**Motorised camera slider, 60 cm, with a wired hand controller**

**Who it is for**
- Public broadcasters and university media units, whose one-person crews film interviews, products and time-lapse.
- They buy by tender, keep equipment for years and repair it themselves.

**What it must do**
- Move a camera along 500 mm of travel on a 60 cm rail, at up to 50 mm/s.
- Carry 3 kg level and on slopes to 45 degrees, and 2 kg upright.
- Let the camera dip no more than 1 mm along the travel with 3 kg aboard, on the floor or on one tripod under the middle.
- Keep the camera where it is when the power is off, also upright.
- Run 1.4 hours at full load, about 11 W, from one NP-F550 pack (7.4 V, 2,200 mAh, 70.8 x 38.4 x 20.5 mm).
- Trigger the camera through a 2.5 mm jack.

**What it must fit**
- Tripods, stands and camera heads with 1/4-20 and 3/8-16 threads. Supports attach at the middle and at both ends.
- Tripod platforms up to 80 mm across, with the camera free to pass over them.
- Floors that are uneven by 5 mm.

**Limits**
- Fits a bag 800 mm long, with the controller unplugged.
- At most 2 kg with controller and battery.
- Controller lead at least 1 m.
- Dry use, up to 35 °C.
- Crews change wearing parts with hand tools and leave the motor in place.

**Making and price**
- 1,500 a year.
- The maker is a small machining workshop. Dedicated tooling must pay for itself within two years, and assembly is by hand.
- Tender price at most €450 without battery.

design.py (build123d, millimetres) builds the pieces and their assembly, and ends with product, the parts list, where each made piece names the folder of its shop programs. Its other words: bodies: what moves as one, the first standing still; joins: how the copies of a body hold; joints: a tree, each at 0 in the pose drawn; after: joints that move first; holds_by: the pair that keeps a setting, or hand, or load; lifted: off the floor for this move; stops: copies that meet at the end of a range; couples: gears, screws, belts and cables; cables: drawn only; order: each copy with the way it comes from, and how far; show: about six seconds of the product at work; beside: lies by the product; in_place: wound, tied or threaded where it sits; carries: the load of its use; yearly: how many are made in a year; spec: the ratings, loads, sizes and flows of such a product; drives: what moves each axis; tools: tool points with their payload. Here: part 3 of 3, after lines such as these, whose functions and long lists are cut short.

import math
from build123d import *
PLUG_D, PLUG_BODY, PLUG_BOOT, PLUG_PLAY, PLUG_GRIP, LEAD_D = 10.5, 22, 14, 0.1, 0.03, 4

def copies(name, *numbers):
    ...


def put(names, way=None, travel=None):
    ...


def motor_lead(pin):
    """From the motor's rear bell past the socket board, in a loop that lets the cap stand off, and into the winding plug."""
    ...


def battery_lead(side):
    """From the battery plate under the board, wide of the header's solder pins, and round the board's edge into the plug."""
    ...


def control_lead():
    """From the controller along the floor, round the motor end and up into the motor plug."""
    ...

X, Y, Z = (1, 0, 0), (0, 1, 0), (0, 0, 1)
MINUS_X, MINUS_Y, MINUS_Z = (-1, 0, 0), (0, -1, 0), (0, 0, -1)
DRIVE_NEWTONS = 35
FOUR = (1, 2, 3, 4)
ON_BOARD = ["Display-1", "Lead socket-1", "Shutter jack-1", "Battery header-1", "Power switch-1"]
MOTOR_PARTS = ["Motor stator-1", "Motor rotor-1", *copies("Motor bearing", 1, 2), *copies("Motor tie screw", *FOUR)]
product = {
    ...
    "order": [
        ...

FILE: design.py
        {"group": "motor unit", "steps": [
            put(MOTOR_PARTS), put("Motor plate-1", Y, 30), put(copies("Motor screw", *FOUR), Y, 15),
            put("Drive pulley-1", Y, 25), put("Set screw-1", X, 10), put("Set screw-2", Z, 10),
            put("@cap", X, 25), put(copies("Cap screw", 1, 2), Y, 15)]},
        # Each ball is moulded round its bolt's head, not pushed on
        *[{"group": f"foot {n}", "steps": [put(f"Foot stem-{n}"), put(f"Ball foot-{n}", MINUS_Z, 25), put(f"Lock ring-{n}", Z, 22)]} for n in FOUR],
        {"group": "board", "steps": [put("Board-1"), put(ON_BOARD[:-1], Z, 15), put(["Power switch-1", "Switch slider-1"], Z, 15)]},
        {"group": "front", "steps": [put("Front shell-1"), put("Window-1", Z, 5), put("Keypad-1", MINUS_Z, 20)]},
        # The battery plug goes through the back shell ahead of its plate, and into the header once the board lies on its posts
        {"group": "controller", "steps": [
            put("Back shell-1"), put("Battery plate-1", MINUS_Z, 10), put(copies("Plate screw", 1, 2), Z, 12), put("@board", Z, 10), put("Battery plug-1", MINUS_X, 10),
            put("@front", Z, 20), put(copies("Shell screw", *FOUR), MINUS_Z, 20), put("Battery-1", X, 80), put("Lead plug-1", X, 15)]},
        put("Rail-1"),
        put("@carriage", MINUS_X, 340),
        put("Idler end plate-1", MINUS_X, 20), put(copies("Rail screw", 1, 2), MINUS_X, 25),
        put("Motor end plate-1", X, 20), put(copies("Rail screw", 3, 4), X, 25), put(copies("Dowel", 1, 2), X, 12),
        put("@idler", MINUS_X, 25), put("Idler axle-1", Y, 35),
        put("@motor unit", X, 20), put(copies("Unit screw", 1, 2), MINUS_X, 20),
        {"put": ["Belt-1"], "in_place": "threaded"},
        put("Fixed jaw-1", Y, 25), put("Jaw screw-1", MINUS_Z, 18),
        put("Sliding jaw-1", Y, 25), put("Tension screw-1", X, 35), put("Jaw screw-2", MINUS_Z, 18),
        put("Pulley housing-1", Y, 25), put(copies("Housing screw", 1, 2), Y, 30),
        *[put(f"@foot {n}", MINUS_Z, 18) for n in FOUR],
        put("@controller", Z, 50), put("Motor plug-1", MINUS_Y, 15),
    ],
    "cables": [
        *[{"d": 1, "finish": f"{colour} plastic", "through": motor_lead(pin)} for colour, pin in (("red", -1.5), ("blue", -0.5), ("green", 0.5), ("black", 1.5))],
        *[{"d": 1.1, "finish": f"{colour} plastic", "through": battery_lead(side)} for colour, side in (("red", 1), ("black", -1))],
        # The lead is 1.1 m long and is drawn short
        {"d": LEAD_D, "finish": "black rubber", "through": control_lead()},
    ],
    "beside": ["Battery-1"],  # the whole controller lies beside the slider, on its battery
    "carries": [{"on": ["Carriage plate-1"], "newtons": 30}],
    "spec": {
        "grams": 1780,  # estimated: 1550 for the slider, 230 for the controller with battery and lead
        "size": [685, None, 73],
        "volts": 7.4, "watts": 11, "run_hours": 1.4,
        "mates": [["Rail-1", "1/4-20"], ["Rail-1", "3/8-16"], ["Carriage plate-1", "3/8-16"], ["Camera stud-1", "1/4-20"], ["Motor plate-1", "NEMA 17"]],
        "work": [{"drive": "travel", "by": "motor", "out": "travel", "travel": 500, "newtons": 24.5, "rated": DRIVE_NEWTONS}],
    },
    "show": [{"move": {"travel": 270}, "seconds": 2}, {"move": {"travel": -230}, "seconds": 3}, {"move": {"travel": 0}, "seconds": 1.5}],
}
